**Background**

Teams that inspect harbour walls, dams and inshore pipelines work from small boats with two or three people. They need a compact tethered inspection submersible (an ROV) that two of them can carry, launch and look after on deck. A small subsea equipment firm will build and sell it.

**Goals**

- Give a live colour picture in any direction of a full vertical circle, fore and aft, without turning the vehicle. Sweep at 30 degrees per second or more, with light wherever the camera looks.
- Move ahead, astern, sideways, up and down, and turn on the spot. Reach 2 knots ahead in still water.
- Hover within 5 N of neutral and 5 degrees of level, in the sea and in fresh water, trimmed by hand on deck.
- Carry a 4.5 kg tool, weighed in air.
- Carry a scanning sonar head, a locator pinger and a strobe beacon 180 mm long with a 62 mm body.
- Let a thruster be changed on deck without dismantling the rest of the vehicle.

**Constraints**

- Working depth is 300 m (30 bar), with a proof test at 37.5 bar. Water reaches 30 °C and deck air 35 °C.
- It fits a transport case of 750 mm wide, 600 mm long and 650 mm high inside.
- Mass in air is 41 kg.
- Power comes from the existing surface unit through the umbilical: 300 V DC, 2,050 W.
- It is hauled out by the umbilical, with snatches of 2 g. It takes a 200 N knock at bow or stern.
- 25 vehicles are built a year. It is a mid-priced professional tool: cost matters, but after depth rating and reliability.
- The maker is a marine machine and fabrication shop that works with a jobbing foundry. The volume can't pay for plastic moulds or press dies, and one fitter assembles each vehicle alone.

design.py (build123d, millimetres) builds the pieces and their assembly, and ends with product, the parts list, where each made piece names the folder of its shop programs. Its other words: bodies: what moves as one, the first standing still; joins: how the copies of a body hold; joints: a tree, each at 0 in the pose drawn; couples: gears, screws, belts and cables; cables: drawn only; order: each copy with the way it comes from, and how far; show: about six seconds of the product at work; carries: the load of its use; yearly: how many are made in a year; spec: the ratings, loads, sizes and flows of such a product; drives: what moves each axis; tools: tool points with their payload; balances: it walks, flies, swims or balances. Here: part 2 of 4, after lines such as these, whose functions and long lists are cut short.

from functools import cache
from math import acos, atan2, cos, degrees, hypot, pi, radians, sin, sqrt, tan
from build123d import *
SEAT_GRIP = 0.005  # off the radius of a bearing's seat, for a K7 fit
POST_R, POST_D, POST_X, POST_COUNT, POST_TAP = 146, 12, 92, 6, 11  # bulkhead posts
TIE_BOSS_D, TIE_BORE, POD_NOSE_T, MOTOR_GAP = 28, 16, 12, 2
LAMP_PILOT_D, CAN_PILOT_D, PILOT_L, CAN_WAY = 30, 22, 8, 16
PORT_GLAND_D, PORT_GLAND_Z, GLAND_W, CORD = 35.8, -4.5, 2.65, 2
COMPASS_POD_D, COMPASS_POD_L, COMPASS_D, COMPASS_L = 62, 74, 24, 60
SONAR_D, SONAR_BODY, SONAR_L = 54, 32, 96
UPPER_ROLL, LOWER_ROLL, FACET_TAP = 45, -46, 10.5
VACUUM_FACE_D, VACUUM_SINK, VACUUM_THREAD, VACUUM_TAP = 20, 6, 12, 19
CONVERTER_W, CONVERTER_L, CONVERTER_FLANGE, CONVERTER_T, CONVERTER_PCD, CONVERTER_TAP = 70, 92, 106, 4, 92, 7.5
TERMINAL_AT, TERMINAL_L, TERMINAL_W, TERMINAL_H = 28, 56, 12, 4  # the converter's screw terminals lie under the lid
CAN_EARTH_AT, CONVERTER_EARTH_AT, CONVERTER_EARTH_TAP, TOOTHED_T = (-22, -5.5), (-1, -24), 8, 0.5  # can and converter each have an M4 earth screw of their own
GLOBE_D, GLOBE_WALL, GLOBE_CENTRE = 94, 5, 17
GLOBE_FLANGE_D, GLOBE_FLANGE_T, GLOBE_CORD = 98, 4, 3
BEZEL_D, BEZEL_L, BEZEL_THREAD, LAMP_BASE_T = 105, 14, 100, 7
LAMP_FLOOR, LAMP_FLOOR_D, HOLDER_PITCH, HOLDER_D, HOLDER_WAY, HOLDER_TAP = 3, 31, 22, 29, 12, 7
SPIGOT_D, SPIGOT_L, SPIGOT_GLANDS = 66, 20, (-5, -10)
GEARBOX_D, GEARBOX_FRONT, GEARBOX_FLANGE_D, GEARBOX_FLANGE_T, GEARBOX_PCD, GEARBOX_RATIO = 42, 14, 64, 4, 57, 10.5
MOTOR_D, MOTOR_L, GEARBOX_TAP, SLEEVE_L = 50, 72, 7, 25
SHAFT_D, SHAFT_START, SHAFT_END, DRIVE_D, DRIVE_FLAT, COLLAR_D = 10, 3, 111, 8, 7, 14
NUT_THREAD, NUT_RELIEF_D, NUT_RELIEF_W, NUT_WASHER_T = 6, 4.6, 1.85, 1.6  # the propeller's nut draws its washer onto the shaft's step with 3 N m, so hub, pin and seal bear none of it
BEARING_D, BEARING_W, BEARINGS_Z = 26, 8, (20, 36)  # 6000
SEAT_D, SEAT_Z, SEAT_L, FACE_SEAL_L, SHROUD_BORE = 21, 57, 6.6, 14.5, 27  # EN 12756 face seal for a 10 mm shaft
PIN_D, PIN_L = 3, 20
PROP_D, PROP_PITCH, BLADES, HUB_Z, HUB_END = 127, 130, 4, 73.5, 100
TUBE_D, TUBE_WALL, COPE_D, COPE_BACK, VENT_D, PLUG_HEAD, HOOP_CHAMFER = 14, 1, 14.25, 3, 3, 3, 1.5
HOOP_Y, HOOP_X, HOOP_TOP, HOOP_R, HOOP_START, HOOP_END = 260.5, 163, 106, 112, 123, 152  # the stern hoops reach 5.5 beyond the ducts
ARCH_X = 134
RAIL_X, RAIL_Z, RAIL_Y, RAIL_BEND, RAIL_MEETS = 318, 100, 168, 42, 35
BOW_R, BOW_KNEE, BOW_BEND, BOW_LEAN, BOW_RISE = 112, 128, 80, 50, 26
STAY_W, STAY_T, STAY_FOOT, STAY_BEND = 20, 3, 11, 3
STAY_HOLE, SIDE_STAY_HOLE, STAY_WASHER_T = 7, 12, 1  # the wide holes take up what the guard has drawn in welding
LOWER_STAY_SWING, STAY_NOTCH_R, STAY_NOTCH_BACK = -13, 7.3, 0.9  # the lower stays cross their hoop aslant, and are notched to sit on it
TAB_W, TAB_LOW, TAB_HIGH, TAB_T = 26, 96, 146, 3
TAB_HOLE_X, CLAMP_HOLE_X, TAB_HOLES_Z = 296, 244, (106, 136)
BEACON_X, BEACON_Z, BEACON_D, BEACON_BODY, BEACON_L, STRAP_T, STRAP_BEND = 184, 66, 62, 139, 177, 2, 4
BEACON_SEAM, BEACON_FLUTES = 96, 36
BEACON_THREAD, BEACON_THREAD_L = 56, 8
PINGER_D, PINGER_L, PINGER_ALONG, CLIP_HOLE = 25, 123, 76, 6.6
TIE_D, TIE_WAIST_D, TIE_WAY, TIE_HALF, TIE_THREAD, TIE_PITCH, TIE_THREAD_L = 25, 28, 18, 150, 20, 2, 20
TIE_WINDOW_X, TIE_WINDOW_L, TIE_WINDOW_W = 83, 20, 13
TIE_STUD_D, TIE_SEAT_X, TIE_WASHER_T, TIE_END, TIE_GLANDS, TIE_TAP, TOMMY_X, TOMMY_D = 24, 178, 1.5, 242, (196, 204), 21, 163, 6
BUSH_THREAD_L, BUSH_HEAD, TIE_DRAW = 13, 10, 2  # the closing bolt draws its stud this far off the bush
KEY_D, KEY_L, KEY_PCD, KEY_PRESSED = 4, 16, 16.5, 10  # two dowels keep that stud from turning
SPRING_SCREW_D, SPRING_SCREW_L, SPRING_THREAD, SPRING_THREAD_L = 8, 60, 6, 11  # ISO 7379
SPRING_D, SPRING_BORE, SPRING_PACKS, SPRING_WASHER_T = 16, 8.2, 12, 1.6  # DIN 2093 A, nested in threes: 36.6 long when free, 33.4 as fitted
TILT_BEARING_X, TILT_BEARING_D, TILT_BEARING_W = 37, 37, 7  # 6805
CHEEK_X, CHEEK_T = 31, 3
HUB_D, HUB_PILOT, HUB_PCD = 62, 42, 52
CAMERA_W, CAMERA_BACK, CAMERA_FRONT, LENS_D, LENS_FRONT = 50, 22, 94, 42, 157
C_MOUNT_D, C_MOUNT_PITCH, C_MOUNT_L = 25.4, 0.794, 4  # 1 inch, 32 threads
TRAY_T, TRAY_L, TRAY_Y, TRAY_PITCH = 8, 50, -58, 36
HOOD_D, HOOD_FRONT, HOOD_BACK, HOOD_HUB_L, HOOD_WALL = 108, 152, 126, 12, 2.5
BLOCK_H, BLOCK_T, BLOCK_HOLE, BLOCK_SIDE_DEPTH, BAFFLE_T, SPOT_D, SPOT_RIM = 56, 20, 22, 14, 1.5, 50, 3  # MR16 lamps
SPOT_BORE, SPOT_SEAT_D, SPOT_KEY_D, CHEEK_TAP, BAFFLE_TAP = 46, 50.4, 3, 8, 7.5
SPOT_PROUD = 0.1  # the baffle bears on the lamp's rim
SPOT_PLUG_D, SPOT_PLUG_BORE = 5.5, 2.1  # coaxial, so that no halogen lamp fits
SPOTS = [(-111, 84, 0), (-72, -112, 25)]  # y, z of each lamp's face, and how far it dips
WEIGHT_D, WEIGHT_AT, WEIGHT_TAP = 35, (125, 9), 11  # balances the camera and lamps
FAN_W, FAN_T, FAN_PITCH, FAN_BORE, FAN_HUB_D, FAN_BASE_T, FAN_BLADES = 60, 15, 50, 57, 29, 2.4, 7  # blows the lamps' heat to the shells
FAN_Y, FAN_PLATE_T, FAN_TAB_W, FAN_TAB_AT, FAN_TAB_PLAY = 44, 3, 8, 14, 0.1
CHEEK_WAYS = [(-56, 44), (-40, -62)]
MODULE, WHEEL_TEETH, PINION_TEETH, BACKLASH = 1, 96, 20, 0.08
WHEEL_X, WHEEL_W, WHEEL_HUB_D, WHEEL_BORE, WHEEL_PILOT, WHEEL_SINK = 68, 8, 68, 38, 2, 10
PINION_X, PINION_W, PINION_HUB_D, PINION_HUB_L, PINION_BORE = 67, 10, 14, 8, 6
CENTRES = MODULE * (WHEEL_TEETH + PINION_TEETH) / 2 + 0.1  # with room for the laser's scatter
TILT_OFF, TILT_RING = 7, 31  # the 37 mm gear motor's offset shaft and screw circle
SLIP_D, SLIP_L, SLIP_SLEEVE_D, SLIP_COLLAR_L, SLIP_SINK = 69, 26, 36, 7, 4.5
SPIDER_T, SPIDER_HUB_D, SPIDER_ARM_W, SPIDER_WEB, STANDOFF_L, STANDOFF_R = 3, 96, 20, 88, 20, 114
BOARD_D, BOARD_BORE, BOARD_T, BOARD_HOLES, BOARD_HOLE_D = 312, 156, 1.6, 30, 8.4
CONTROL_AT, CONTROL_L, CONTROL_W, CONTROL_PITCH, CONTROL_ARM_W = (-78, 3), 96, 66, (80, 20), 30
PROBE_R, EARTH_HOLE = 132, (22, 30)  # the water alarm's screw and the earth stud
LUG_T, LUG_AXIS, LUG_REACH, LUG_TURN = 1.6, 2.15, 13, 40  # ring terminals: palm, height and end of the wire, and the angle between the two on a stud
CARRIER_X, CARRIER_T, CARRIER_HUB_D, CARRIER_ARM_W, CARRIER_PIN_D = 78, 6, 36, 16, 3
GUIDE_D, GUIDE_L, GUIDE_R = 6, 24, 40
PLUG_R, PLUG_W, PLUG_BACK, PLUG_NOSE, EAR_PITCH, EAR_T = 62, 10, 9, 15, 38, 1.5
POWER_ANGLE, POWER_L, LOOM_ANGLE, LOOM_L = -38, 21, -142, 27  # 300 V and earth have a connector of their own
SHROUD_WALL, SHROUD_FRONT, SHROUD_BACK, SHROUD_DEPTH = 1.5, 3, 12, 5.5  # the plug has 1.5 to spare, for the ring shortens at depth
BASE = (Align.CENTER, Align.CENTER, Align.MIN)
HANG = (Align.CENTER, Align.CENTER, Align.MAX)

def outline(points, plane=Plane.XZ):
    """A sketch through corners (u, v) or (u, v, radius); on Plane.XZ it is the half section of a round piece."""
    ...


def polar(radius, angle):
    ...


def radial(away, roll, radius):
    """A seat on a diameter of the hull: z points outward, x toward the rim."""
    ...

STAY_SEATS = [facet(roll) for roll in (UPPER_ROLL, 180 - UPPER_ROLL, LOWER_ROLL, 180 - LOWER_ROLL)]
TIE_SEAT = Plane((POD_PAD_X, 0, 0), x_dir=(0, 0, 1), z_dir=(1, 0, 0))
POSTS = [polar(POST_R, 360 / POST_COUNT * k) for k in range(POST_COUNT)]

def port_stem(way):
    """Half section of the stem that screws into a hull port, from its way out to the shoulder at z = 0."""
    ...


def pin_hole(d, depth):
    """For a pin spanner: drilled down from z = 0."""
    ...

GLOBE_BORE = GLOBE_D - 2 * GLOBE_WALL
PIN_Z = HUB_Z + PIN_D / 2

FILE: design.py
def tube_path(start, heading, toward, moves):
    """The centre line of a bent tube; moves are ("FEED", length), ("TURN", angle) and ("BEND", angle, radius)."""
    at, heading, toward, edges = Vector(start), Vector(heading).normalized(), Vector(toward).normalized(), []
    for word, size, *radius in moves:
        if word == "FEED":
            edges.append(Edge.make_line(at, at := at + heading * size))
        elif word == "TURN":
            toward = toward.rotate(Axis((0, 0, 0), heading), size)
        else:
            on = lambda a: at + heading * (radius[0] * sin(radians(a))) + toward * (radius[0] * (1 - cos(radians(a))))
            edges.append(Edge.make_three_point_arc(at, on(size / 2), on(size)))
            c, s = polar(1, size)
            at, heading, toward = on(size), heading * c + toward * s, toward * c - heading * s
    return Wire(edges)


def bent_tube(route, holes):
    """holes: (place, direction, diameter, depth) for the notched ends and the vent."""
    path = tube_path(*route)
    with BuildPart() as tube:
        with BuildSketch(Plane(route[0], x_dir=route[2], z_dir=route[1])):
            Circle(TUBE_D / 2)
            Circle(TUBE_D / 2 - TUBE_WALL, mode=Mode.SUBTRACT)
        sweep(path=path)
        for at, along, d, depth in holes:
            with Locations(Plane(at, z_dir=along)):
                Cylinder(d / 2, depth, align=BASE, mode=Mode.SUBTRACT)
    return tube.part


def notch(at, along):
    """Where a tube's end is notched to sit on the tube that passes through at."""
    return Vector(at) - Vector(along) * 15, Vector(along), COPE_D, 30


def vent(at, inward):
    """Under a joint, so that all tubes breathe through the stern hoop's ends until these are plugged last; the guard is then watertight."""
    return Vector(at) - Vector(inward) * (TUBE_D / 2), Vector(inward), VENT_D, 4


def hoop_route(beyond):
    return (HOOP_START - beyond, 0, HOOP_TOP), (1, 0, 0), (0, 0, -1), [("FEED", HOOP_X - HOOP_START + beyond), ("BEND", 180, HOOP_R), ("FEED", HOOP_X - HOOP_END + beyond)]


HOOP_ROUTE, STERN_HOOP_ROUTE = hoop_route(PLUG_HEAD), hoop_route(0)
HOOP_LOW = HOOP_TOP - 2 * HOOP_R
STERN_HOOP_HOLES = [vent((ARCH_X, 0, HOOP_TOP), (0, 0, -1))]

BOW_TOP = BOW_KNEE + BOW_BEND * sin(radians(BOW_LEAN)) + (BOW_RISE + BOW_R) * cos(radians(BOW_LEAN))
BOW_TOP_X = RAIL_X - BOW_BEND * (1 - cos(radians(BOW_LEAN))) - (BOW_RISE + BOW_R) * sin(radians(BOW_LEAN))
BOW_LEG = [("FEED", BOW_KNEE - RAIL_Z - COPE_BACK), ("BEND", BOW_LEAN, BOW_BEND), ("FEED", BOW_RISE)]
BOW_ROUTE = ((RAIL_X, -BOW_R, RAIL_Z + COPE_BACK), (0, 0, 1), (-1, 0, 0), [*BOW_LEG, ("TURN", -90), ("BEND", 180, BOW_R), ("TURN", 90), *BOW_LEG[::-1]])
BOW_HOLES = [*(notch((RAIL_X, y, RAIL_Z), (0, 1, 0)) for y in (-BOW_R, BOW_R)), vent((BOW_TOP_X, 0, BOW_TOP), (1, 0, 0))]

ARCH_R = (HOOP_Y**2 + (BOW_TOP - HOOP_TOP) ** 2) / (2 * (BOW_TOP - HOOP_TOP))
ARCH_Z = BOW_TOP - ARCH_R  # its centre
ARCH_HALF = degrees(atan2(HOOP_Y, HOOP_TOP - ARCH_Z) - COPE_BACK / ARCH_R)
ARCH_SIN, ARCH_COS = polar(1, ARCH_HALF)[::-1]
ARCH_ROUTE = ((ARCH_X, -ARCH_R * ARCH_SIN, ARCH_Z + ARCH_R * ARCH_COS), (0, ARCH_COS, ARCH_SIN), (0, ARCH_SIN, -ARCH_COS), [("BEND", 2 * ARCH_HALF, ARCH_R)])
ARCH_HOLES = [*(notch((ARCH_X, y, HOOP_TOP), (1, 0, 0)) for y in (-HOOP_Y, HOOP_Y)), vent((ARCH_X, 0, BOW_TOP), (-1, 0, 0))]

TOP_BAR_ROUTE = ((ARCH_X + COPE_BACK, 0, BOW_TOP), (1, 0, 0), (0, 0, 1), [("FEED", BOW_TOP_X - ARCH_X - 2 * COPE_BACK)])
TOP_BAR_HOLES = [notch((x, 0, BOW_TOP), (0, 1, 0)) for x in (ARCH_X, BOW_TOP_X)]

RAIL_END = Vector(HOOP_X + polar(HOOP_R, RAIL_MEETS)[0], -HOOP_Y, HOOP_TOP - HOOP_R + polar(HOOP_R, RAIL_MEETS)[1])
RAIL_ARM = Vector(RAIL_X, -RAIL_Y, RAIL_Z) - RAIL_END
RAIL_ANGLE = RAIL_ARM.get_angle(Vector(0, 1, 0))
RAIL_SET = RAIL_BEND * tan(radians(RAIL_ANGLE / 2))
RAIL_LEG = [("FEED", RAIL_ARM.length - COPE_BACK - RAIL_SET), ("BEND", RAIL_ANGLE, RAIL_BEND)]
RAIL_ROUTE = (RAIL_END + RAIL_ARM.normalized() * COPE_BACK, RAIL_ARM.normalized(), RAIL_ARM.cross(Vector(0, 1, 0)).cross(RAIL_ARM).normalized(),
              [*RAIL_LEG, ("FEED", 2 * (RAIL_Y - RAIL_SET)), *RAIL_LEG[::-1]])
HOOP_WAY = (-sin(radians(RAIL_MEETS)), 0, cos(radians(RAIL_MEETS)))
RAIL_HOLES = [*(notch((RAIL_END.X, y, RAIL_END.Z), HOOP_WAY) for y in (-HOOP_Y, HOOP_Y)), vent((RAIL_X, BOW_R, RAIL_Z), (0, 0, -1))]


def make_hoop():
    """The bow's hoop is solid bar: it takes the knocks, and its weight balances the thrusters astern."""
    path = tube_path(*HOOP_ROUTE)
    with BuildPart() as hoop:
        with BuildSketch(Plane(HOOP_ROUTE[0], x_dir=HOOP_ROUTE[2], z_dir=HOOP_ROUTE[1])):
            Circle(TUBE_D / 2)
        sweep(path=path)
        chamfer([e for end in hoop.faces().filter_by(GeomType.PLANE) for e in end.edges()], HOOP_CHAMFER)
    return hoop.part


def make_stern_hoop():
    return bent_tube(STERN_HOOP_ROUTE, STERN_HOOP_HOLES)


def make_arch():
    return bent_tube(ARCH_ROUTE, ARCH_HOLES)


def make_bow():
    return bent_tube(BOW_ROUTE, BOW_HOLES)


def make_rail():
    return bent_tube(RAIL_ROUTE, RAIL_HOLES)


def make_top_bar():
    return bent_tube(TOP_BAR_ROUTE, TOP_BAR_HOLES)


def make_tube_plug():
    with BuildPart() as plug:
        stem = TUBE_D / 2 - TUBE_WALL - 0.1
        revolve(outline([(0, -5), (stem - 0.5, -5), (stem, -4.5), (stem, 0), (TUBE_D / 2, 0), (TUBE_D / 2, PLUG_HEAD, 2), (0, PLUG_HEAD)]), Axis.Z)
    return plug.part


def stay_sizes(seat, tube_axis, hole, back=TUBE_D / 2 + 0.1):
    """Bend angle, leg length, sideways offset and bolt hole of a stay whose foot lies on seat and whose end stops back from a tube's axis."""
    end = seat.to_local_coords(Vector(tube_axis))
    run, rise, mid = end.X - STAY_FOOT, end.Z - STAY_T - STAY_BEND, STAY_BEND + STAY_T / 2
    length = sqrt(run**2 + rise**2 - mid**2)
    short = 1 - back / hypot(length, end.Y)
    return degrees(atan2(rise, run) + atan2(mid, length)), length * short, end.Y * short, hole


def stay_leg(length, offset, notched, clip_hole):
    """The leg in the flat, from the end of the bend, and half its width there."""
    way = Vector(length, offset).normalized()
    side, root = way * (STAY_W / 2), STAY_W / 2 / way.X
    with BuildSketch() as leg:
        Polygon((0, -root), (length + side.Y, offset - side.X), (length - side.Y, offset + side.X), (0, root), align=None)
        if notched:
            with Locations(Vector(length, offset) + way * (COPE_BACK - STAY_NOTCH_BACK)):
                Circle(STAY_NOTCH_R, mode=Mode.SUBTRACT)
        if clip_hole:
            with Locations(way * PINGER_ALONG):
                Circle(CLIP_HOLE / 2, mode=Mode.SUBTRACT)
    return leg.sketch, root


def stay_foot(root, hole):
    with BuildSketch() as foot:
        Circle(STAY_W / 2)
        Polygon((0, -STAY_W / 2), (STAY_FOOT, -root), (STAY_FOOT, root), (0, STAY_W / 2), align=None)
        Circle(hole / 2, mode=Mode.SUBTRACT)
    return foot.sketch


def bent_stay(angle, length, offset, hole, notched=False, clip_hole=False):
    leg, root = stay_leg(length, offset, notched, clip_hole)
    hinge = Axis((STAY_FOOT, 0, STAY_T + STAY_BEND), (0, -1, 0))
    with BuildPart() as stay:
        extrude(stay_foot(root, hole), STAY_T, dir=(0, 0, 1))
        revolve(outline([(-root, 0), (root, 0), (root, STAY_T), (-root, STAY_T)], Plane.YZ.offset(STAY_FOOT)), hinge, angle)
        with BuildSketch(stay_plane(angle)):
            add(leg)
        extrude(amount=STAY_T)
    return stay.part


def stay_plane(angle):
    """The underside of a stay's leg."""
    return Plane(Pos(STAY_FOOT, 0, STAY_T + STAY_BEND) * Rot(0, -angle, 0) * Pos(0, 0, -STAY_T - STAY_BEND))


ARCH_AT_STAY = ARCH_Z * sin(radians(UPPER_ROLL)) + sqrt(ARCH_R**2 - (ARCH_Z * cos(radians(UPPER_ROLL))) ** 2)
LOWER_SEATS = [Plane(STAY_SEATS[k].location * Rot(0, 0, swing)) for k, swing in ((2, LOWER_STAY_SWING), (3, -LOWER_STAY_SWING))]
UPPER_STAY = stay_sizes(STAY_SEATS[0], radial(90, UPPER_ROLL, ARCH_AT_STAY).origin + Vector(ARCH_X, 0, 0), STAY_HOLE)
SIDE_STAY = stay_sizes(TIE_SEAT, (RAIL_X, 0, RAIL_Z), SIDE_STAY_HOLE)
LEFT_STAY = stay_sizes(LOWER_SEATS[0], (HOOP_END + 5, -HOOP_Y, HOOP_LOW), STAY_HOLE, COPE_BACK)
RIGHT_STAY = stay_sizes(LOWER_SEATS[1], (HOOP_END + 5, HOOP_Y, HOOP_LOW), STAY_HOLE, COPE_BACK)


def make_upper_stay():
    return bent_stay(*UPPER_STAY)


def make_side_stay():
    return bent_stay(*SIDE_STAY)


def make_left_lower_stay():
    return bent_stay(*LEFT_STAY, notched=True)


def make_right_lower_stay():
    return bent_stay(*RIGHT_STAY, notched=True, clip_hole=True)


def make_guard_tab():
    """Drawn flat: x as on the port side, y is the height."""
    with BuildPart() as tab:
        with BuildSketch():
            edge = RAIL_X - TUBE_D / 2
            add(outline([(edge - TAB_W, TAB_LOW, 5), (edge - 4, TAB_LOW, 2), (edge - 4, RAIL_Z + 8), (edge, RAIL_Z + 12), (edge, TAB_HIGH), (edge - TAB_W, TAB_HIGH, 5)], Plane.XY))
            with Locations((RAIL_X - BOW_BEND, BOW_KNEE)):  # its edge follows the bow's bend
                bend = Circle(BOW_BEND - TUBE_D / 2, mode=Mode.PRIVATE)
            add(Pos(edge, BOW_KNEE + 20) * Rectangle(20, 40, mode=Mode.PRIVATE) - bend, mode=Mode.SUBTRACT)
            with Locations(*((TAB_HOLE_X, z) for z in TAB_HOLES_Z)):
                Circle(2.25, mode=Mode.SUBTRACT)
        extrude(amount=TAB_T)
    return tab.part


STRAP_H, STRAP_LONG, STRAP_SHORT = TAB_HIGH - TAB_LOW, TAB_HOLE_X + 9 - BEACON_X, CLAMP_HOLE_X + 9 - BEACON_X
STRAP_KNEE = sqrt((BEACON_D / 2 + STRAP_T + STRAP_BEND) ** 2 - (TAB_T / 2 + STRAP_T + STRAP_BEND) ** 2)  # where its legs start to bend
STRAP_ANGLE = degrees(atan2(STRAP_KNEE, TAB_T / 2 + STRAP_T + STRAP_BEND))


def make_beacon_strap():
    """A slit band about z, its legs toward -x."""
    with BuildPart() as strap:
        with BuildSketch():
            with BuildLine():
                ends = []
                for wrap, side in ((BEACON_D / 2, TAB_T / 2), (BEACON_D / 2 + STRAP_T, TAB_T / 2 + STRAP_T)):
                    u, v = polar(wrap, 90 + STRAP_ANGLE)
                    ThreePointArc((u, -v), (wrap, 0), (u, v))
                    for way, reach in ((-1, STRAP_LONG), (1, STRAP_SHORT)):
                        TangentArc((-STRAP_KNEE, way * side), (u, way * v), tangent=(1, 0))
                        ends.append(Line((-STRAP_KNEE, way * side), (-reach, way * side)) @ 1)
                Line(ends[0], ends[2])
                Line(ends[1], ends[3])
            make_face()
        extrude(amount=STRAP_H)
        with BuildSketch(Plane.XZ):
            with Locations(*((BEACON_X - x, z - TAB_LOW) for x in (TAB_HOLE_X, CLAMP_HOLE_X) for z in TAB_HOLES_Z)):
                Circle(2.25)
        extrude(amount=6, both=True, mode=Mode.SUBTRACT)
    return strap.part


# Bought units outside the hull


def make_globe():
    with BuildPart() as globe:
        with BuildSketch(Plane.XZ):
            with BuildLine():
                outer, inner = (CenterArc((0, GLOBE_CENTRE), d / 2, 0, 90) for d in (GLOBE_D, GLOBE_BORE))
                top = LAMP_BASE_T + GLOBE_FLANGE_T
                Polyline(outer @ 0, (GLOBE_D / 2, top), (GLOBE_FLANGE_D / 2, top), (GLOBE_FLANGE_D / 2, LAMP_BASE_T), (GLOBE_BORE / 2, LAMP_BASE_T), inner @ 0)
                Line(outer @ 1, inner @ 1)
            make_face()
        revolve(axis=Axis.Z)
    return globe.part


def make_beacon_body():
    with BuildPart() as body:
        r, top = BEACON_D / 2, BEACON_BODY
        revolve(outline([(0, 0), (r, 0, 3), (r, 84), (r + 1.5, 86), (r + 1.5, top - 12), (r + 0.5, top - 12), (r + 0.5, top - 10), (r + 3, top - 10), (r + 3, top),
                         (BEACON_THREAD / 2, top), (BEACON_THREAD / 2, top + BEACON_THREAD_L), (12, top + BEACON_THREAD_L), (12, top + 30, 3), (0, top + 30)]), Axis.Z)
        with Locations((0, 0, BEACON_SEAM)):
            Torus(r + 1.5, 0.6, mode=Mode.SUBTRACT)
        with Locations((0, 0, top - 10)), PolarLocations(r + 3.5, BEACON_FLUTES):  # the switch ring's grip
            Cylinder(1.5, 10, align=BASE, mode=Mode.SUBTRACT)
        for angle, z, d in ((-88, 107, 7), (-107, 91, 3)):  # water contacts
            with Locations(Rot(0, 0, angle) * Pos(r, 0, z) * Rot(0, 90, 0)):
                Cylinder(d / 2, 6)
    return body.part


def make_beacon_lens():
    with BuildPart() as lens:
        r = BEACON_D / 2 + 2
        revolve(outline([(r, BEACON_BODY), (r + 1.5, BEACON_L, 2), (0, BEACON_L), (0, BEACON_L - 5), (BEACON_THREAD / 2, BEACON_L - 5), (BEACON_THREAD / 2, BEACON_BODY)]), Axis.Z)
    return lens.part


def make_sonar_body():
    with BuildPart() as body:
        revolve(outline([*port_stem(0), (SONAR_D / 2 - 1, 0), (SONAR_D / 2, 1), (SONAR_D / 2, SONAR_BODY), (0, SONAR_BODY)]), Axis.Z)
    return body.part


def make_sonar_boot():
    with BuildPart() as boot:
        revolve(outline([(0, SONAR_BODY), (SONAR_D / 2, SONAR_BODY), (SONAR_D / 2, SONAR_L, 22), (0, SONAR_L)]), Axis.Z)
    return boot.part


def make_pinger():
    with BuildPart() as pinger:
        revolve(outline([(0, 0), (5.5, 0, 1.5), (PINGER_D / 2, 15), (PINGER_D / 2, PINGER_L, 2), (0, PINGER_L)]), Axis.Z)
    return pinger.part


# Inside the hull


def make_propeller_shaft():
    with BuildPart() as shaft:
        seat, run, drive, thread = SHAFT_D / 2 + 0.003, SHAFT_D / 2 - 0.01, DRIVE_D / 2, NUT_THREAD / 2
        rear, front = BEARINGS_Z[0] + BEARING_W, BEARINGS_Z[1]
        revolve(outline([(0, SHAFT_START), (drive - 0.6, SHAFT_START), (drive, SHAFT_START + 0.6), (drive, GEARBOX_FRONT + 2), (seat - 0.5, GEARBOX_FRONT + 2), (seat, GEARBOX_FRONT + 3),
                         (seat, rear), (COLLAR_D / 2, rear), (COLLAR_D / 2, front), (seat, front), (seat, front + BEARING_W), (run, front + BEARING_W + 1), (run, HUB_END - 1), (run - 0.3, HUB_END),
                         (NUT_RELIEF_D / 2, HUB_END), (NUT_RELIEF_D / 2, HUB_END + NUT_RELIEF_W), (thread, HUB_END + NUT_RELIEF_W), (thread, SHAFT_END - 0.7), (thread - 0.7, SHAFT_END), (0, SHAFT_END)]), Axis.Z)
        with Locations((0, DRIVE_FLAT - drive, 0)):  # the flat that the gearbox drives
            Box(DRIVE_D, 3, GEARBOX_FRONT + 1, align=(Align.CENTER, Align.MIN, Align.MIN), mode=Mode.SUBTRACT)
        with Locations((0, 0, PIN_Z)):
            Cylinder(PIN_D / 2, 2 * SHAFT_D, rotation=(0, 90, 0), mode=Mode.SUBTRACT)
    return shaft.part


def make_motor_sleeve():
    """Slides over the motor on heat paste, and leads its heat through the gearbox's flange into the thruster's body."""
    with BuildPart() as sleeve:
        Cylinder(GEARBOX_FLANGE_D / 2, SLEEVE_L, align=BASE)
        Cylinder(MOTOR_D / 2 + 0.05, SLEEVE_L, align=BASE, mode=Mode.SUBTRACT)
        chamfer(sleeve.edges().filter_by(GeomType.CIRCLE), 0.4)
        with PolarLocations(GEARBOX_PCD / 2, 4, 45):
            Cylinder(1.7, SLEEVE_L, align=BASE, mode=Mode.SUBTRACT)
    return sleeve.part


CLIP_X = TILT_BEARING_X + TILT_BEARING_W
TIE_SHOULDER = TIE_SEAT_X - TIE_WASHER_T
CLOSING_X = TIE_HALF + BUSH_HEAD + TIE_DRAW  # the closing stud's inner end
SPRING_X = CLOSING_X - SPRING_SCREW_L + SPRING_WASHER_T
CARRIER_PIN_X = CARRIER_X + CARRIER_T / 2


def make_tie_tube():
    """Along z; the loom crosses from shell to shell through its bore."""
    with BuildPart() as tube:
        seat, slide, groove = TIE_D / 2 + 0.003, TIE_D / 2 - 0.04, 23.9 / 2
        half = [(TIE_WAIST_D / 2, TILT_BEARING_X), (seat, TILT_BEARING_X), (seat, CLIP_X), (groove, CLIP_X), (groove, CLIP_X + 1.3), (slide, CLIP_X + 1.3), (slide, TIE_HALF - 0.5), (slide - 0.5, TIE_HALF),
                (TIE_THREAD / 2, TIE_HALF), (TIE_THREAD / 2, TIE_HALF - TIE_THREAD_L - 3), (TIE_WAY / 2, TIE_HALF - TIE_THREAD_L - 3)]
        revolve(outline(half + [(r, -z) for r, z in half[::-1]]), Axis.Z)
        with BuildSketch(Plane.YZ):
            with Locations((0, -TIE_WINDOW_X), (0, TIE_WINDOW_X)):
                SlotOverall(TIE_WINDOW_L, TIE_WINDOW_W, rotation=90)
        extrude(amount=TIE_D, mode=Mode.SUBTRACT)
        with Locations((0, 0, -CARRIER_PIN_X), (0, 0, CARRIER_PIN_X)):
            Cylinder(CARRIER_PIN_D / 2, 2 * TIE_D, rotation=(90, 0, 0), mode=Mode.SUBTRACT)
    return tube.part


def tie_thread(length):
    """Half section of a thread that screws into the tie, up to its shoulder."""
    thread, start = TIE_THREAD / 2, TIE_HALF - length
    return [(thread - 1.5, start), (thread, start + 1.5), (thread, TIE_HALF - 4), (thread - 1.4, TIE_HALF - 4), (thread - 1.4, TIE_HALF), (TIE_STUD_D / 2, TIE_HALF)]


def tie_journal():
    """Half section of a stud from its shoulder outward. It stands still in its shell, greased, behind two O-rings."""
    journal = TIE_BORE / 2 - 0.03
    glands = [p for z in TIE_GLANDS for p in ((journal, z - GLAND_W / 2), (TIE_BORE / 2 - 1.6, z - GLAND_W / 2), (TIE_BORE / 2 - 1.6, z + GLAND_W / 2), (journal, z + GLAND_W / 2))]
    return [(TIE_STUD_D / 2, TIE_SHOULDER), (journal, TIE_SHOULDER), *glands, (journal, TIE_END - 1), (journal - 0.6, TIE_END), (5, TIE_END), (5, TIE_END - TIE_TAP), (0, TIE_END - TIE_TAP)]


def make_tie_stud():
    """Along z, from the hull's centre; it is screwed tight into the tie's starboard end."""
    with BuildPart() as stud:
        revolve(outline([(0, TIE_HALF - TIE_THREAD_L), *tie_thread(TIE_THREAD_L), *tie_journal()]), Axis.Z)
        with Locations((0, 0, TOMMY_X)):
            Cylinder(TOMMY_D / 2, 2 * TIE_STUD_D, rotation=(0, 90, 0), mode=Mode.SUBTRACT)  # for a tommy bar
    return stud.part

def make_closing_stud():
    """Along z, from the hull's centre. Its screw hangs on the disc springs, which lie dry inside the tie."""
    with BuildPart() as stud:
        tapped = CLOSING_X + SPRING_THREAD_L + 2
        revolve(outline([(0, tapped), (SPRING_THREAD / 2, tapped), (SPRING_THREAD / 2, CLOSING_X), (TIE_STUD_D / 2, CLOSING_X), *tie_journal()]), Axis.Z)
        with Locations(Pos(0, 0, CLOSING_X) * Rot(180, 0, 0)), PolarLocations(KEY_PCD / 2, 2):
            add(pin_hole(KEY_D, KEY_PRESSED + 0.5), mode=Mode.SUBTRACT)
    return stud.part


def make_tie_bush():
    """Along z, from the hull's centre; the disc springs bear on its inner end."""
    with BuildPart() as bush:
        bore, top = SPRING_SCREW_D / 2 + 0.05, TIE_HALF + BUSH_HEAD
        revolve(outline([(bore, TIE_HALF - BUSH_THREAD_L), *tie_thread(BUSH_THREAD_L), (TIE_STUD_D / 2, top), (bore, top)]), Axis.Z)
        with Locations((0, 0, top)), PolarLocations(KEY_PCD / 2, 2):
            add(pin_hole(KEY_D + 0.2, KEY_L - KEY_PRESSED + 1), mode=Mode.SUBTRACT)
        with Locations((0, 0, top - BUSH_HEAD / 2)):
            Cylinder(TOMMY_D / 2, 2 * TIE_STUD_D, rotation=(90, 0, 0), mode=Mode.SUBTRACT)  # for a hook spanner
    return bush.part


CONNECTORS = {"Power": (POWER_ANGLE, POWER_L), "Loom": (LOOM_ANGLE, LOOM_L)}
EARS = [(-EAR_PITCH / 2, 0), (EAR_PITCH / 2, 0)]
EAR_HOLES = [tuple((Rot(0, 0, angle) * Pos(PLUG_R, along)).position)[:2] for angle, _ in CONNECTORS.values() for along, _ in EARS]
GUIDE_AT = polar(GUIDE_R, POWER_ANGLE)


def notches(room):
    """For the two connectors; they are open outward, so that the leads slip in."""
    with BuildSketch() as cut:
        for angle, length in CONNECTORS.values():
            with PolarLocations(PLUG_R - PLUG_W / 2 - room, 1, angle):
                RectangleRounded(3 * PLUG_W, length + 2 * room, 1, align=(Align.MIN, Align.CENTER))
    return cut.sketch


def make_carrier():
    with BuildPart() as carrier:
        with BuildSketch():
            Circle(CARRIER_HUB_D / 2)
            for angle, _ in CONNECTORS.values():
                with PolarLocations(PLUG_R / 2, 1, angle):
                    Rectangle(PLUG_R, CARRIER_ARM_W)
                with PolarLocations(PLUG_R - 3, 1, angle):
                    RectangleRounded(PLUG_W + 8, EAR_PITCH + 8, 3)
            Circle(TIE_D / 2 + 0.1, mode=Mode.SUBTRACT)
            Rectangle(TIE_WINDOW_W, CARRIER_HUB_D, align=(Align.CENTER, Align.MAX), mode=Mode.SUBTRACT)  # the leads' way into the tie
            add(notches(0.3), mode=Mode.SUBTRACT)
            for places, d in ((EAR_HOLES, 3), ([GUIDE_AT], GUIDE_D)):
                with Locations(*places):
                    Circle(d / 2, mode=Mode.SUBTRACT)
        extrude(amount=CARRIER_T)
        with Locations((0, 0, CARRIER_T / 2)):
            Cylinder(CARRIER_PIN_D / 2, 2 * CARRIER_HUB_D, rotation=(0, 90, 0), mode=Mode.SUBTRACT)
    return carrier.part


def make_chassis_hub():
    """Along z, from the hull's centre."""
    with BuildPart() as hub:
        seat, pilot, flange = TILT_BEARING_D / 2 - SEAT_GRIP, HUB_PILOT / 2 - 0.15, CHEEK_X + CHEEK_T
        revolve(outline([(seat - 2, CHEEK_X), (pilot - 0.5, CHEEK_X), (pilot, CHEEK_X + 0.5), (pilot, flange), (HUB_D / 2, flange), (HUB_D / 2, CLIP_X - 0.5), (HUB_D / 2 - 0.5, CLIP_X),
                         (seat + 0.4, CLIP_X), (seat, CLIP_X - 0.4), (seat, TILT_BEARING_X), (seat - 2, TILT_BEARING_X)]), Axis.Z)
        with PolarLocations(HUB_PCD / 2, 8):
            Cylinder(2, CLIP_X, align=BASE, mode=Mode.SUBTRACT)
    return hub.part


SPOT_SEATS = [Plane((0, y, z), x_dir=(1, 0, 0), z_dir=(0, -cos(radians(dip)), -sin(radians(dip)))) for y, z, dip in SPOTS]
SPOT_SCREWS = [tuple(seat.from_local_coords((0, v, -BLOCK_SIDE_DEPTH)))[1:] for seat in SPOT_SEATS for v in (-BLOCK_HOLE, BLOCK_HOLE)]
BAFFLE_HOLES = [(side * (CHEEK_X - 6), side * BLOCK_HOLE) for side in (-1, 1)]
SPOT_KEY = polar(SPOT_D / 2, 135)
TRAY_Z = -CAMERA_W / 2 - TRAY_T / 2
TRAY_SCREWS = [(TRAY_Y + side * TRAY_PITCH / 2, TRAY_Z) for side in (-1, 1)]
CAMERA_SCREWS = [(0, TRAY_Y + side * 12) for side in (-1, 1)]
HUB_SCREWS = [polar(HUB_PCD / 2, 45 + 90 * k) for k in range(4)]


def make_chassis_cheek():
    """Drawn flat: x is the chassis' y, y its z."""
    with BuildPart() as cheek:
        with BuildSketch():
            add(outline([(141, -6, 14), (141, 24, 14), (10, 38, 40), (-34, 58, 30), (-86, 113, 6), (-109, 113, 4), (-109, 54, 4), (-90, 32, 10), (-90, -70, 10),
                         (-58, -138, 5), (-36, -128, 6), (-10, -40, 20), (26, -34, 30)], Plane.XY))
            Circle(HUB_PILOT / 2, mode=Mode.SUBTRACT)
            for places, d in ((HUB_SCREWS, 4.5), (SPOT_SCREWS + TRAY_SCREWS, 3.4), ([WEIGHT_AT], 5.5), (CHEEK_WAYS, 26)):
                with Locations(*places):
                    Circle(d / 2, mode=Mode.SUBTRACT)
            with Locations(*((FAN_Y - FAN_PLATE_T / 2, side * FAN_TAB_AT) for side in (-1, 1))):
                Rectangle(FAN_PLATE_T + 2 * FAN_TAB_PLAY, FAN_TAB_W + 2 * FAN_TAB_PLAY, mode=Mode.SUBTRACT)
        extrude(amount=CHEEK_T)
    return cheek.part


FAN_HOLES = [(u * FAN_PITCH / 2, v * FAN_PITCH / 2) for u in (-1, 1) for v in (-1, 1)]


def make_fan_plate():
    """Its tabs stand in the slots of both cheeks."""
    with BuildPart() as plate:
        with BuildSketch():
            RectangleRounded(2 * (CHEEK_X - FAN_TAB_PLAY), 2 * CHEEK_X, 3)
            with Locations((0, -FAN_TAB_AT), (0, FAN_TAB_AT)):
                RectangleRounded(2 * (CHEEK_X + CHEEK_T), FAN_TAB_W, 0.8)
            Circle(FAN_BORE / 2 - 1, mode=Mode.SUBTRACT)
            with Locations(*FAN_HOLES):
                Circle(2, mode=Mode.SUBTRACT)
        extrude(amount=FAN_PLATE_T)
    return plate.part


def make_camera_tray():
    with BuildPart() as tray:
        with Locations((0, TRAY_Y, TRAY_Z)):
            Box(2 * CHEEK_X, TRAY_L, TRAY_T)
        with Locations(*((x, y, TRAY_Z) for x, y in CAMERA_SCREWS)):
            Cylinder(2.25, TRAY_T, mode=Mode.SUBTRACT)
        with Locations(*((x, y, z) for x in (-CHEEK_X, CHEEK_X) for y, z in TRAY_SCREWS)):
            Cylinder(1.5, 2 * CHEEK_TAP, rotation=(0, 90, 0), mode=Mode.SUBTRACT)
    return tray.part


def make_lamp_block():
    """Holds an MR16 lamp by its rim and takes its heat; the face is z = 0."""
    with BuildPart() as block:
        Box(2 * CHEEK_X, BLOCK_H, BLOCK_T, align=HANG)
        Cylinder(SPOT_BORE / 2, BLOCK_T, align=HANG, mode=Mode.SUBTRACT)
        Cylinder(SPOT_SEAT_D / 2, SPOT_RIM - SPOT_PROUD, align=HANG, mode=Mode.SUBTRACT)
        with Locations(SPOT_KEY):
            Cylinder(SPOT_KEY_D / 2 + 0.1, SPOT_RIM + 1, align=HANG, mode=Mode.SUBTRACT)
        with Locations(*BAFFLE_HOLES):
            Cylinder(1.5, BAFFLE_TAP, align=HANG, mode=Mode.SUBTRACT)
        with Locations(*((x, y, -BLOCK_SIDE_DEPTH) for x in (-CHEEK_X, CHEEK_X) for y in (-BLOCK_HOLE, BLOCK_HOLE))):
            Cylinder(1.5, 2 * CHEEK_TAP, rotation=(0, 90, 0), mode=Mode.SUBTRACT)
    return block.part


def make_lamp_baffle():
    with BuildPart() as baffle:
        with BuildSketch():
            RectangleRounded(2 * CHEEK_X - 1, BLOCK_H, 2)
            Circle(SPOT_BORE / 2, mode=Mode.SUBTRACT)
            with Locations(*BAFFLE_HOLES):
                Circle(1.7, mode=Mode.SUBTRACT)
        extrude(amount=BAFFLE_T)
    return baffle.part


def make_lens_hood():
    """Along the line of sight, from the hull's centre. It keeps the lamps' glare in the window off the lens."""
    with BuildPart() as hood:
        bore, hub, back = LENS_D / 2, LENS_D / 2 + 5, HOOD_FRONT - HOOD_HUB_L
        revolve(outline([(bore, HOOD_FRONT), (hub, HOOD_FRONT), (hub, HOOD_FRONT - 5), (HOOD_D / 2, HOOD_BACK + HOOD_WALL), (HOOD_D / 2, HOOD_BACK), (HOOD_D / 2 - 2, HOOD_BACK),
                         (hub + 4, back), (bore + 0.5, back), (bore, back + 0.5)]), Axis.Z)
    return hood.part


def make_counterweight():
    with BuildPart() as weight:
        Cylinder(WEIGHT_D / 2, 2 * CHEEK_X)
        chamfer(weight.edges().filter_by(GeomType.CIRCLE), 1)
        with Locations((0, 0, -CHEEK_X), (0, 0, CHEEK_X)):
            Cylinder(2.5, 2 * WEIGHT_TAP, mode=Mode.SUBTRACT)
    return weight.part


def involute(teeth, plane):
    """A spur gear's outline, 20 degrees, with a tooth on +x."""
    pitch = MODULE * teeth / 2
    base, root, tip = pitch * cos(radians(20)), pitch - 1.25 * MODULE, pitch + MODULE
    unwound = lambda r: degrees(tan(acos(min(base / r, 1))) - acos(min(base / r, 1)))
    half = lambda r: degrees((pi * MODULE / 2 - BACKLASH) / (2 * pitch)) + unwound(pitch) - unwound(r)
    edges = []
    for k in range(teeth):
        at = lambda r, side, k=k: polar(r, 360 / teeth * k + side * half(r))
        edges += [Edge.make_three_point_arc(at(root, -1), at(pitch, -1), at(tip, -1)), Edge.make_line(at(tip, -1), at(tip, 1)),
                  Edge.make_three_point_arc(at(tip, 1), at(pitch, 1), at(root, 1)), Edge.make_line(at(root, 1), at(root, -1, k + 1))]
    return plane * Face(Wire(edges))


def make_tilt_wheel():
    """Along z, from the hull's centre."""
    with BuildPart() as wheel:
        extrude(involute(WHEEL_TEETH, Plane.XY.offset(WHEEL_X)), WHEEL_W, dir=(0, 0, 1))
        with Locations((0, 0, CLIP_X - WHEEL_PILOT)):
            Cylinder(WHEEL_HUB_D / 2, WHEEL_X - CLIP_X + WHEEL_PILOT, align=BASE)
            Cylinder(HUB_D / 2 + 0.05, WHEEL_PILOT, align=BASE, mode=Mode.SUBTRACT)
        Cylinder(WHEEL_BORE / 2, WHEEL_X + WHEEL_W, align=BASE, mode=Mode.SUBTRACT)
        with PolarLocations(HUB_PCD / 2, 4):
            Cylinder(2.25, WHEEL_X + WHEEL_W, align=BASE, mode=Mode.SUBTRACT)
            with Locations((0, 0, WHEEL_X + WHEEL_W)):
                Cylinder(5, WHEEL_SINK, align=HANG, mode=Mode.SUBTRACT)
    return wheel.part


PINION_SCREW = PINION_W + PINION_HUB_L / 2


def make_tilt_pinion():
    with BuildPart() as pinion:
        extrude(involute(PINION_TEETH, Plane.XY), PINION_W, dir=(0, 0, 1))
        Cylinder(PINION_HUB_D / 2, PINION_W + PINION_HUB_L, align=BASE)
        Cylinder(PINION_BORE / 2 + 0.01, PINION_W + PINION_HUB_L, align=BASE, mode=Mode.SUBTRACT)
        with Locations(Plane((0, 0, PINION_SCREW), z_dir=(0, 1, 0))):
            Cylinder(1.5, PINION_HUB_D, align=BASE, mode=Mode.SUBTRACT)
    return pinion.part


STANDOFFS = [polar(STANDOFF_R, 360 / POST_COUNT * k) for k in range(POST_COUNT)]
CONTROL_POSTS = [(CONTROL_AT[0] + u * CONTROL_PITCH[0] / 2, v * CONTROL_PITCH[1] / 2) for u in (-1, 1) for v in (-1, 1)]
CONTROL_HOLES = [(CONTROL_AT[0] - u, v - CONTROL_AT[1]) for u, v in CONTROL_POSTS]  # the board is turned over to face the spider
TILT_SCREWS = [(CENTRES + TILT_OFF + u, v) for u, v in (polar(TILT_RING / 2, a) for a in (0, 120, 240))]
PROBE_HOLE = polar(PROBE_R, -60)


def make_spider():
    """Carries the boards, the sockets and the tilt drive on six posts of a shell, and centres the tie."""
    with BuildPart() as spider:
        with BuildSketch():
            Circle(SPIDER_HUB_D / 2)
            with PolarLocations(POST_R / 2, POST_COUNT):
                SlotCenterToCenter(POST_R, SPIDER_ARM_W)
            with Locations((CONTROL_AT[0], 0)):
                RectangleRounded(CONTROL_PITCH[0] + 12, CONTROL_ARM_W, 5)
            with Locations((CENTRES + TILT_OFF, 0)):
                Circle(TILT_RING / 2 + 5)
            for start in (-60, -180):  # webs for the sockets
                Polygon((0, 0), polar(SPIDER_WEB, start), polar(SPIDER_WEB, start + 60), align=None)
            Circle(TIE_D / 2 + 0.1, mode=Mode.SUBTRACT)
            add(notches(SHROUD_WALL + 0.3), mode=Mode.SUBTRACT)
            for places, d in ((POSTS, 4.5), ([EARTH_HOLE], 4), ([*STANDOFFS, *CONTROL_POSTS, *EAR_HOLES, PROBE_HOLE], 3), (TILT_SCREWS, 3.4),
                              ([(CENTRES, 0)], 12.2), ([(-CENTRES, 0)], 10.2), ([GUIDE_AT], GUIDE_D + 0.3)):
                with Locations(*places):
                    Circle(d / 2, mode=Mode.SUBTRACT)
        extrude(amount=SPIDER_T)
    return spider.part


def make_drive_board():
    """Two thruster bridges, three lamp dimmers and the tilt bridge under their own processor."""
    with BuildPart() as board:
        with BuildSketch():
            Circle(BOARD_D / 2)
            Circle(BOARD_BORE / 2, mode=Mode.SUBTRACT)
            with PolarLocations(POST_R, BOARD_HOLES):  # the fan's air passes through these
                Circle(BOARD_HOLE_D / 2, mode=Mode.SUBTRACT)
            with Locations(*STANDOFFS):
                Circle(1.6, mode=Mode.SUBTRACT)
        extrude(amount=BOARD_T)
    return board.part


def make_control_board():
    """Processor, isolated telemetry, video line driver, rate gyro and vacuum sensor."""
    with BuildPart() as board:
        with BuildSketch():
            RectangleRounded(CONTROL_L, CONTROL_W, 3)
            with Locations(*CONTROL_HOLES):
                Circle(1.6, mode=Mode.SUBTRACT)
        extrude(amount=BOARD_T)
    return board.part


# Bought units inside the hull

GEARBOX_BACK = -SPIGOT_L - GEARBOX_FLANGE_T
MOTOR_BACK = GEARBOX_BACK - MOTOR_L


def make_thruster_motor():
    with BuildPart() as case:
        r = MOTOR_D / 2
        revolve(outline([(2.55, MOTOR_BACK - 4), (8, MOTOR_BACK - 4), (8, MOTOR_BACK), (r, MOTOR_BACK, 3), (r, GEARBOX_BACK), (2.55, GEARBOX_BACK), (2.55, GEARBOX_BACK - 4),
                         (r - 7.5, GEARBOX_BACK - 4), (r - 7.5, MOTOR_BACK + 4), (2.55, MOTOR_BACK + 4)]), Axis.Z)
        with Locations((0, -15, MOTOR_BACK), (0, 15, MOTOR_BACK)):
            Box(6.3, 0.8, 6, align=HANG)  # brush terminals
    return case.part


def make_thruster_armature():
    with BuildPart() as rotor:
        revolve(outline([(0, MOTOR_BACK - 3), (2.5, MOTOR_BACK - 3), (2.5, MOTOR_BACK + 4.1), (8, MOTOR_BACK + 4.1), (8, MOTOR_BACK + 18), (MOTOR_D / 2 - 8, MOTOR_BACK + 18), (MOTOR_D / 2 - 8, GEARBOX_BACK - 8),
                         (5, GEARBOX_BACK - 8), (5, GEARBOX_BACK - 4.1), (2.5, GEARBOX_BACK - 4.1), (2.5, -SPIGOT_L + 2), (5.5, -SPIGOT_L + 2), (5.5, -6), (0, -6)]), Axis.Z)
    return rotor.part


def make_gearbox_housing():
    with BuildPart() as housing:
        r = GEARBOX_D / 2
        revolve(outline([(4, GEARBOX_BACK), (GEARBOX_FLANGE_D / 2, GEARBOX_BACK), (GEARBOX_FLANGE_D / 2, -SPIGOT_L), (r, -SPIGOT_L), (r, GEARBOX_FRONT - 0.5), (r - 0.5, GEARBOX_FRONT),
                         (7.05, GEARBOX_FRONT), (7.05, GEARBOX_FRONT - 6), (r - 3, GEARBOX_FRONT - 6), (r - 3, -SPIGOT_L), (4, -SPIGOT_L)]), Axis.Z)
        with PolarLocations(GEARBOX_PCD / 2, 4, 45):
            Cylinder(1.7, -GEARBOX_BACK, align=HANG, mode=Mode.SUBTRACT)
    return housing.part


def make_gearbox_carrier():
    with BuildPart() as carrier:
        r = GEARBOX_D / 2 - 3.5
        revolve(outline([(0, -5), (6, -5), (6, -17), (r, -17), (r, GEARBOX_FRONT - 6.1), (7, GEARBOX_FRONT - 6.1), (7, GEARBOX_FRONT), (0, GEARBOX_FRONT)]), Axis.Z)
        with BuildSketch(Plane.XY.offset(SHAFT_START - 1)):  # D bore
            Circle(DRIVE_D / 2)
            split(bisect_by=Plane.ZX.offset(DRIVE_FLAT - DRIVE_D / 2), keep=Keep.BOTTOM)
        extrude(amount=GEARBOX_FRONT, mode=Mode.SUBTRACT)
    return carrier.part


def make_seal_seat():
    return plain_ring(SHAFT_D + 1, SEAT_D, SEAT_L + 0.5)


def make_seal_face():
    """Carbon ring, spring and bellows."""
    with BuildPart() as seal:
        r = SHAFT_D / 2 - 0.01
        revolve(outline([(r + 1, 0.5), (8.5, 0.5), (8.5, 2), (11, 2), (11, 5), (9.5, 5), (9.5, 12), (11, 12), (11, FACE_SEAL_L), (r, FACE_SEAL_L), (r, 8), (r + 1, 8)]), Axis.Z)
    return seal.part


def make_converter():
    with BuildPart() as converter:
        Cylinder(CONVERTER_FLANGE / 2, CONVERTER_T, align=BASE)
        with BuildSketch():
            RectangleRounded(CONVERTER_W, CONVERTER_W, 6)
        extrude(amount=CONVERTER_L)
        with Locations((-TERMINAL_AT, 0, CONVERTER_L), (TERMINAL_AT, 0, CONVERTER_L)):
            Box(TERMINAL_W, TERMINAL_L, TERMINAL_H, align=BASE)
        Cylinder(CAN_WAY / 2, CONVERTER_L, align=BASE, mode=Mode.SUBTRACT)  # the leads' way up
        with Locations((*CONVERTER_EARTH_AT, CONVERTER_L)):
            Cylinder(2, CONVERTER_EARTH_TAP, align=HANG, mode=Mode.SUBTRACT)
        with PolarLocations(CONVERTER_PCD / 2, 4):
            Cylinder(2.25, CONVERTER_T, align=BASE, mode=Mode.SUBTRACT)
    return converter.part


def make_bulb_holder():
    """GY6.35."""
    with BuildPart() as holder:
        with BuildSketch():
            SlotOverall(HOLDER_D, 10)
            with PolarLocations(HOLDER_PITCH / 2, 2):
                Circle(1.7, mode=Mode.SUBTRACT)
        extrude(amount=2.5)
        Cylinder(7.5, 8, align=BASE)
        with Locations((0, -3.175, 1), (0, 3.175, 1)):
            Cylinder(0.625, 7, align=BASE, mode=Mode.SUBTRACT)
    return holder.part


def make_bulb():
    with BuildPart() as bulb:
        revolve(outline([(0, 8), (5, 8), (5, 14), (6, 16), (6, 36, 5), (0, 38)]), Axis.Z)
        with Locations((0, -3.175, 1.5), (0, 3.175, 1.5)):
            Cylinder(0.625, 7, align=BASE)
    return bulb.part


def make_spot_lamp():
    with BuildPart() as lamp:
        revolve(outline([(0, 0), (SPOT_D / 2, 0), (SPOT_D / 2, -SPOT_RIM), (22.5, -SPOT_RIM), (19, -17, 20), (9, -27), (8, -38), (0, -38)]), Axis.Z)
        with Locations(SPOT_KEY):  # the rim's locating lug
            Cylinder(SPOT_KEY_D / 2, SPOT_RIM, align=HANG)
        with Locations((0, 0, -38)):  # the plug
            Cylinder(SPOT_PLUG_D / 2, 7, align=HANG)
            Cylinder(SPOT_PLUG_BORE / 2, 7, align=HANG, mode=Mode.SUBTRACT)
    return lamp.part


def make_spot_socket():
    with BuildPart() as socket:
        with Locations((0, 0, -38)):
            Cylinder(8.5, 10, align=HANG)
            Cylinder(SPOT_PLUG_D / 2, 7.5, align=HANG, mode=Mode.SUBTRACT)
            Cylinder(SPOT_PLUG_BORE / 2, 7.5, align=HANG)  # the middle contact
    return socket.part


def make_camera():
    """In the chassis' frame."""
    with BuildPart() as camera:
        with BuildSketch(Plane.XZ.offset(CAMERA_BACK)):
            RectangleRounded(CAMERA_W, CAMERA_W, 4)
        extrude(amount=CAMERA_FRONT - CAMERA_BACK)
        with Locations(*((x, y, -CAMERA_W / 2) for x, y in CAMERA_SCREWS)):
            Cylinder(2, 8, align=BASE, mode=Mode.SUBTRACT)
        with Locations(Plane.XZ.offset(CAMERA_FRONT)):
            Cylinder(C_MOUNT_D / 2, C_MOUNT_L + 2, align=HANG, mode=Mode.SUBTRACT)
    return camera.part


def make_lens():
    """C mount, along the line of sight."""
    with BuildPart() as lens:
        r = LENS_D / 2
        revolve(outline([(0, CAMERA_FRONT - C_MOUNT_L), (C_MOUNT_D / 2, CAMERA_FRONT - C_MOUNT_L), (C_MOUNT_D / 2, CAMERA_FRONT), (16, CAMERA_FRONT),
                         (16, CAMERA_FRONT + 8), (r + 2, CAMERA_FRONT + 8), (r + 2, HOOD_FRONT - HOOD_HUB_L), (r, HOOD_FRONT - HOOD_HUB_L), (r, LENS_FRONT - 0.5), (r - 0.5, LENS_FRONT),
                         (r - 2.5, LENS_FRONT), (r - 2.5, LENS_FRONT - 2), (15, LENS_FRONT - 2), (15, LENS_FRONT - 4), (11, LENS_FRONT - 5), (6, LENS_FRONT - 3), (0, LENS_FRONT - 2.5)]), Axis.Z)
    return lens.part


SLIP_SCREW_X = CLIP_X + SLIP_L + 0.5 + SLIP_COLLAR_L / 2


def make_slip_ring_housing():
    with BuildPart() as housing:
        r, end = SLIP_SLEEVE_D / 2 + 0.05, CLIP_X + SLIP_L
        revolve(outline([(r + 1, CLIP_X), (SLIP_D / 2, CLIP_X), (SLIP_D / 2, end, 1), (r, end), (r, CLIP_X + 3), (r + 1, CLIP_X + 3)]), Axis.Z)
        with PolarLocations(HUB_PCD / 2, 2):
            Cylinder(2.25, end, align=BASE, mode=Mode.SUBTRACT)
            with Locations((0, 0, end)):
                Cylinder(4, SLIP_SINK, align=HANG, mode=Mode.SUBTRACT)
    return housing.part


def make_slip_ring_sleeve():
    with BuildPart() as sleeve:
        r, end = SLIP_SLEEVE_D / 2, CLIP_X + SLIP_L + 0.5
        revolve(outline([(TIE_D / 2, CLIP_X + 3), (r, CLIP_X + 3), (r, end), (r + 2, end), (r + 2, end + SLIP_COLLAR_L), (TIE_D / 2, end + SLIP_COLLAR_L)]), Axis.Z)
        with Locations(Plane((0, 0, SLIP_SCREW_X), z_dir=(0, 1, 0))):
            Cylinder(1.5, SLIP_D, align=BASE, mode=Mode.SUBTRACT)
    return sleeve.part


def make_tilt_motor():
    """37 mm gear motor; its front is z = 0."""
    with BuildPart() as motor:
        with Locations((0, -TILT_OFF, 0)):
            Cylinder(18.5, 26.5, align=HANG)
            Cylinder(17.25, 57.3, align=HANG)
            Cylinder(5, 59.8, align=HANG)
            with PolarLocations(TILT_RING / 2, 6, 30):
                Cylinder(1.5, 3.5, align=HANG, mode=Mode.SUBTRACT)
            with Locations((-11, 0, -57.3), (11, 0, -57.3)):
                Box(0.5, 3, 6, align=HANG)  # terminals
        Cylinder(6, 6, align=BASE)
        Cylinder(PINION_BORE / 2 + 0.03, 12, mode=Mode.SUBTRACT)
    return motor.part


def make_flatted_shaft():
    """The output of the tilt motor, and of the potentiometer."""
    with BuildPart() as shaft:
        with Locations((0, 0, -5.9)):
            Cylinder(PINION_BORE / 2, 26.9, align=BASE)
        chamfer(shaft.edges().group_by(Axis.Z)[-1], 0.5)
        with Locations((0, PINION_BORE / 2 - 0.5, 9)):
            Box(PINION_BORE, 2, 12, align=(Align.CENTER, Align.MIN, Align.MIN), mode=Mode.SUBTRACT)
    return shaft.part


def make_potentiometer():
    with BuildPart() as pot:
        Cylinder(11, 19, align=HANG)
        Cylinder(5, 6.5, align=BASE)
        with Locations(*((0, 11, z) for z in (-5, -10, -15))):
            Box(2.5, 10, 0.5)  # lugs
        with Locations((0, 0, -6)):
            Cylinder(PINION_BORE / 2 + 0.03, 13, align=BASE, mode=Mode.SUBTRACT)
    return pot.part


def make_compass():
    with BuildPart() as compass:
        Cylinder(COMPASS_D / 2 - 0.1, COMPASS_L + 10, align=HANG)
        chamfer(compass.edges().filter_by(GeomType.CIRCLE), 1)
    return compass.part


def connector_body(length, width, low, high):
    """A blind-mate connector's body from low to high, and its ears, which lie on z = 0."""
    with BuildPart() as body:
        with BuildSketch():
            RectangleRounded(EAR_PITCH + 7, PLUG_W, 2)
            with Locations(*EARS):
                Circle(1.7, mode=Mode.SUBTRACT)
        extrude(amount=EAR_T)
        with BuildSketch(Plane.XY.offset(low)):
            RectangleRounded(length, width, 1.5)
        extrude(amount=high - low)
    return body.part


def blind_plug(length):
    with BuildPart() as plug:
        add(connector_body(length, PLUG_W, -PLUG_NOSE, PLUG_BACK))
        chamfer(plug.edges().group_by(Axis.Z)[0], 1)
    return plug.part


def blind_socket(length):
    with BuildPart() as socket:
        add(connector_body(length + 2 * SHROUD_WALL, PLUG_W + 2 * SHROUD_WALL, -SHROUD_BACK, SHROUD_FRONT))
        with BuildSketch(Plane.XY.offset(-SHROUD_DEPTH)):
            RectangleRounded(length + 0.6, PLUG_W + 0.6, 1.5)
        extrude(amount=SHROUD_DEPTH + SHROUD_FRONT, mode=Mode.SUBTRACT)
        chamfer(socket.faces().sort_by(Axis.Z)[-1].inner_wires()[0].edges(), 0.6)
    return socket.part


def make_power_plug():
    return blind_plug(POWER_L)


def make_power_socket():
    return blind_socket(POWER_L)


def make_loom_plug():
    return blind_plug(LOOM_L)


def make_loom_socket():
    return blind_socket(LOOM_L)


def make_fan_frame():
    """It blows toward -z."""
    with BuildPart() as frame:
        with BuildSketch():
            RectangleRounded(FAN_W, FAN_W, 4)
            Circle(FAN_BORE / 2, mode=Mode.SUBTRACT)
            with Locations(*FAN_HOLES):
                Circle(2.15, mode=Mode.SUBTRACT)
        extrude(amount=FAN_T)
        with BuildSketch():
            Circle(FAN_HUB_D / 2)
            with PolarLocations(0, 3, -90):
                Rectangle(FAN_BORE / 2 + 0.5, 3.8, align=(Align.MIN, Align.CENTER))
        extrude(amount=FAN_BASE_T)
        Cylinder(4, FAN_T - 4, align=BASE)  # the bearings' tube
    return frame.part


def make_fan_rotor():
    low, high = FAN_BASE_T + 0.4, FAN_T - 0.5
    with BuildPart() as rotor:
        with PolarLocations(0, FAN_BLADES), Locations((FAN_BORE / 4, 0, (low + high) / 2)):
            Box(FAN_BORE / 2 - 2, 13, 1, rotation=(40, 0, 0))
        with Locations((0, 0, low)):
            Cylinder(FAN_HUB_D / 2, high - low, align=BASE)
        Cylinder(FAN_BORE / 2 - 0.8, FAN_T, align=BASE, mode=Mode.INTERSECT)
        Cylinder(4.05, FAN_T - 3.9, align=BASE, mode=Mode.SUBTRACT)
    return rotor.part


def make_thermistor():
    with BuildPart() as thermistor:
        with BuildSketch():
            RectangleRounded(10, 6, 1)
        extrude(amount=3)
    return thermistor.part


def make_earth_terminal():
    with BuildPart() as terminal:
        with BuildSketch():
            Circle(4)
            Rectangle(9, 3.6, align=(Align.MIN, Align.CENTER))
            Circle(2.15, mode=Mode.SUBTRACT)
        extrude(amount=LUG_T)
        with Locations((10.5, 0, LUG_AXIS)):
            Cylinder(2.1, 7, rotation=(0, 90, 0))
    return terminal.part


def make_water_probe():
    with BuildPart() as probe:
        with BuildSketch():
            with Locations((24, 0)):
                RectangleRounded(60, 10, 2)
            Circle(1.7, mode=Mode.SUBTRACT)
        extrude(amount=3)
    return probe.part


def bulkhead_fitting(flats, body_d, body_l):
    """M16 x 1.5 stem, hexagon and body."""
    with BuildPart() as fitting:
        Cylinder(8, 22, align=HANG)
        with BuildSketch():
            RegularPolygon(flats / 2, 6, major_radius=False)
        extrude(amount=8)
        Cylinder(body_d / 2, body_l, align=BASE)
        chamfer(fitting.edges().group_by(Axis.Z)[-1], 1)
    return fitting.part


def make_umbilical_connector():
    return bulkhead_fitting(27, 26, 36)


def make_depth_sensor():
    return bulkhead_fitting(24, 18, 18)


def make_vacuum_plug():
    """A check valve under a screw cap, M12 x 1.5."""
    with BuildPart() as plug:
        Cylinder(VACUUM_THREAD / 2, 14, align=HANG)
        Cylinder(8.5, 2, align=BASE)
        with BuildSketch():
            RegularPolygon(7, 6, major_radius=False)
        extrude(amount=6)
        Cylinder(5.5, 10, align=BASE)
    return plug.part


CLIP_REACH, CLIP_RISE, CLIP_GRIP = 24, 15.3, 2


def make_p_clip():
    """Its screw is at the origin; the loop runs along y."""
    with BuildPart() as clip:
        with BuildSketch(Plane.XZ):
            with Locations((-CLIP_REACH, CLIP_RISE)):
                Circle(CLIP_RISE)
            Polygon((-CLIP_REACH, 0), (7.5, 0), (7.5, CLIP_GRIP), (-CLIP_REACH, CLIP_GRIP), align=None)
            with Locations((-CLIP_REACH, CLIP_RISE)):
                Circle(PINGER_D / 2, mode=Mode.SUBTRACT)
        extrude(amount=7.5, both=True)
        Cylinder(3.2, CLIP_GRIP, align=BASE, mode=Mode.SUBTRACT)
    return clip.part


# Standard parts


@cache
def plain_ring(bore, outside, height):
    with BuildPart() as ring:
        Cylinder(outside / 2, height, align=BASE)
        Cylinder(bore / 2, height, align=BASE, mode=Mode.SUBTRACT)
    return ring.part


@cache
def o_ring(bore, cord):
    with BuildPart() as ring:
        Torus((bore + cord) / 2, cord / 2)
    return ring.part


def shank(d, length):
    lead = min(0.12 * d, 0.6)
    return [(0, -length), (d / 2 - lead, -length), (d / 2, lead - length), (d / 2, 0)]


def hexagon(flats, z):
    with BuildSketch(Plane.XY.offset(z)) as shape:
        RegularPolygon(flats / 2, 6, major_radius=False)
    return shape.sketch


@cache
def cap_screw(d, length):
    head, key = {3: (5.5, 2.5), 4: (7, 3), 5: (8.5, 4), 6: (10, 5)}[d]
    with BuildPart() as screw:
        revolve(outline([*shank(d, length), (head / 2, 0), (head / 2, 0.9 * d), (head / 2 - 0.09 * d, d), (0, d)]), Axis.Z)
        extrude(hexagon(key, 0.45 * d), d, mode=Mode.SUBTRACT)
    return screw.part


@cache
def button_screw(d, length):
    head, high, key = {3: (5.7, 1.65, 2), 4: (7.6, 2.2, 2.5)}[d]
    with BuildPart() as screw:
        revolve(outline([*shank(d, length), (head / 2, 0), (head / 2, 0.15 * high), (0.45 * head, 0.4 * high), (0.2 * head, high), (0, high)]), Axis.Z)
        extrude(hexagon(key, 0.4 * high), high, mode=Mode.SUBTRACT)
    return screw.part


@cache
def hex_bolt(d, length):
    flats, high = {5: (8, 3.5), 6: (10, 4), 10: (16, 6.4)}[d]
    with BuildPart() as bolt:
        revolve(outline([*shank(d, length), (flats / 2, 0), (0.6 * flats, 0.2 * high), (0.6 * flats, 0.8 * high), (flats / 2, high), (0, high)]), Axis.Z)
        extrude(hexagon(flats, -length), length + high, mode=Mode.INTERSECT)
    return bolt.part


@cache
def set_screw(d, length):
    with BuildPart() as screw:
        revolve(outline([*shank(d, length), (0, 0)]), Axis.Z)
        extrude(hexagon(d / 2, -0.52 * d), d, mode=Mode.SUBTRACT)
    return screw.part
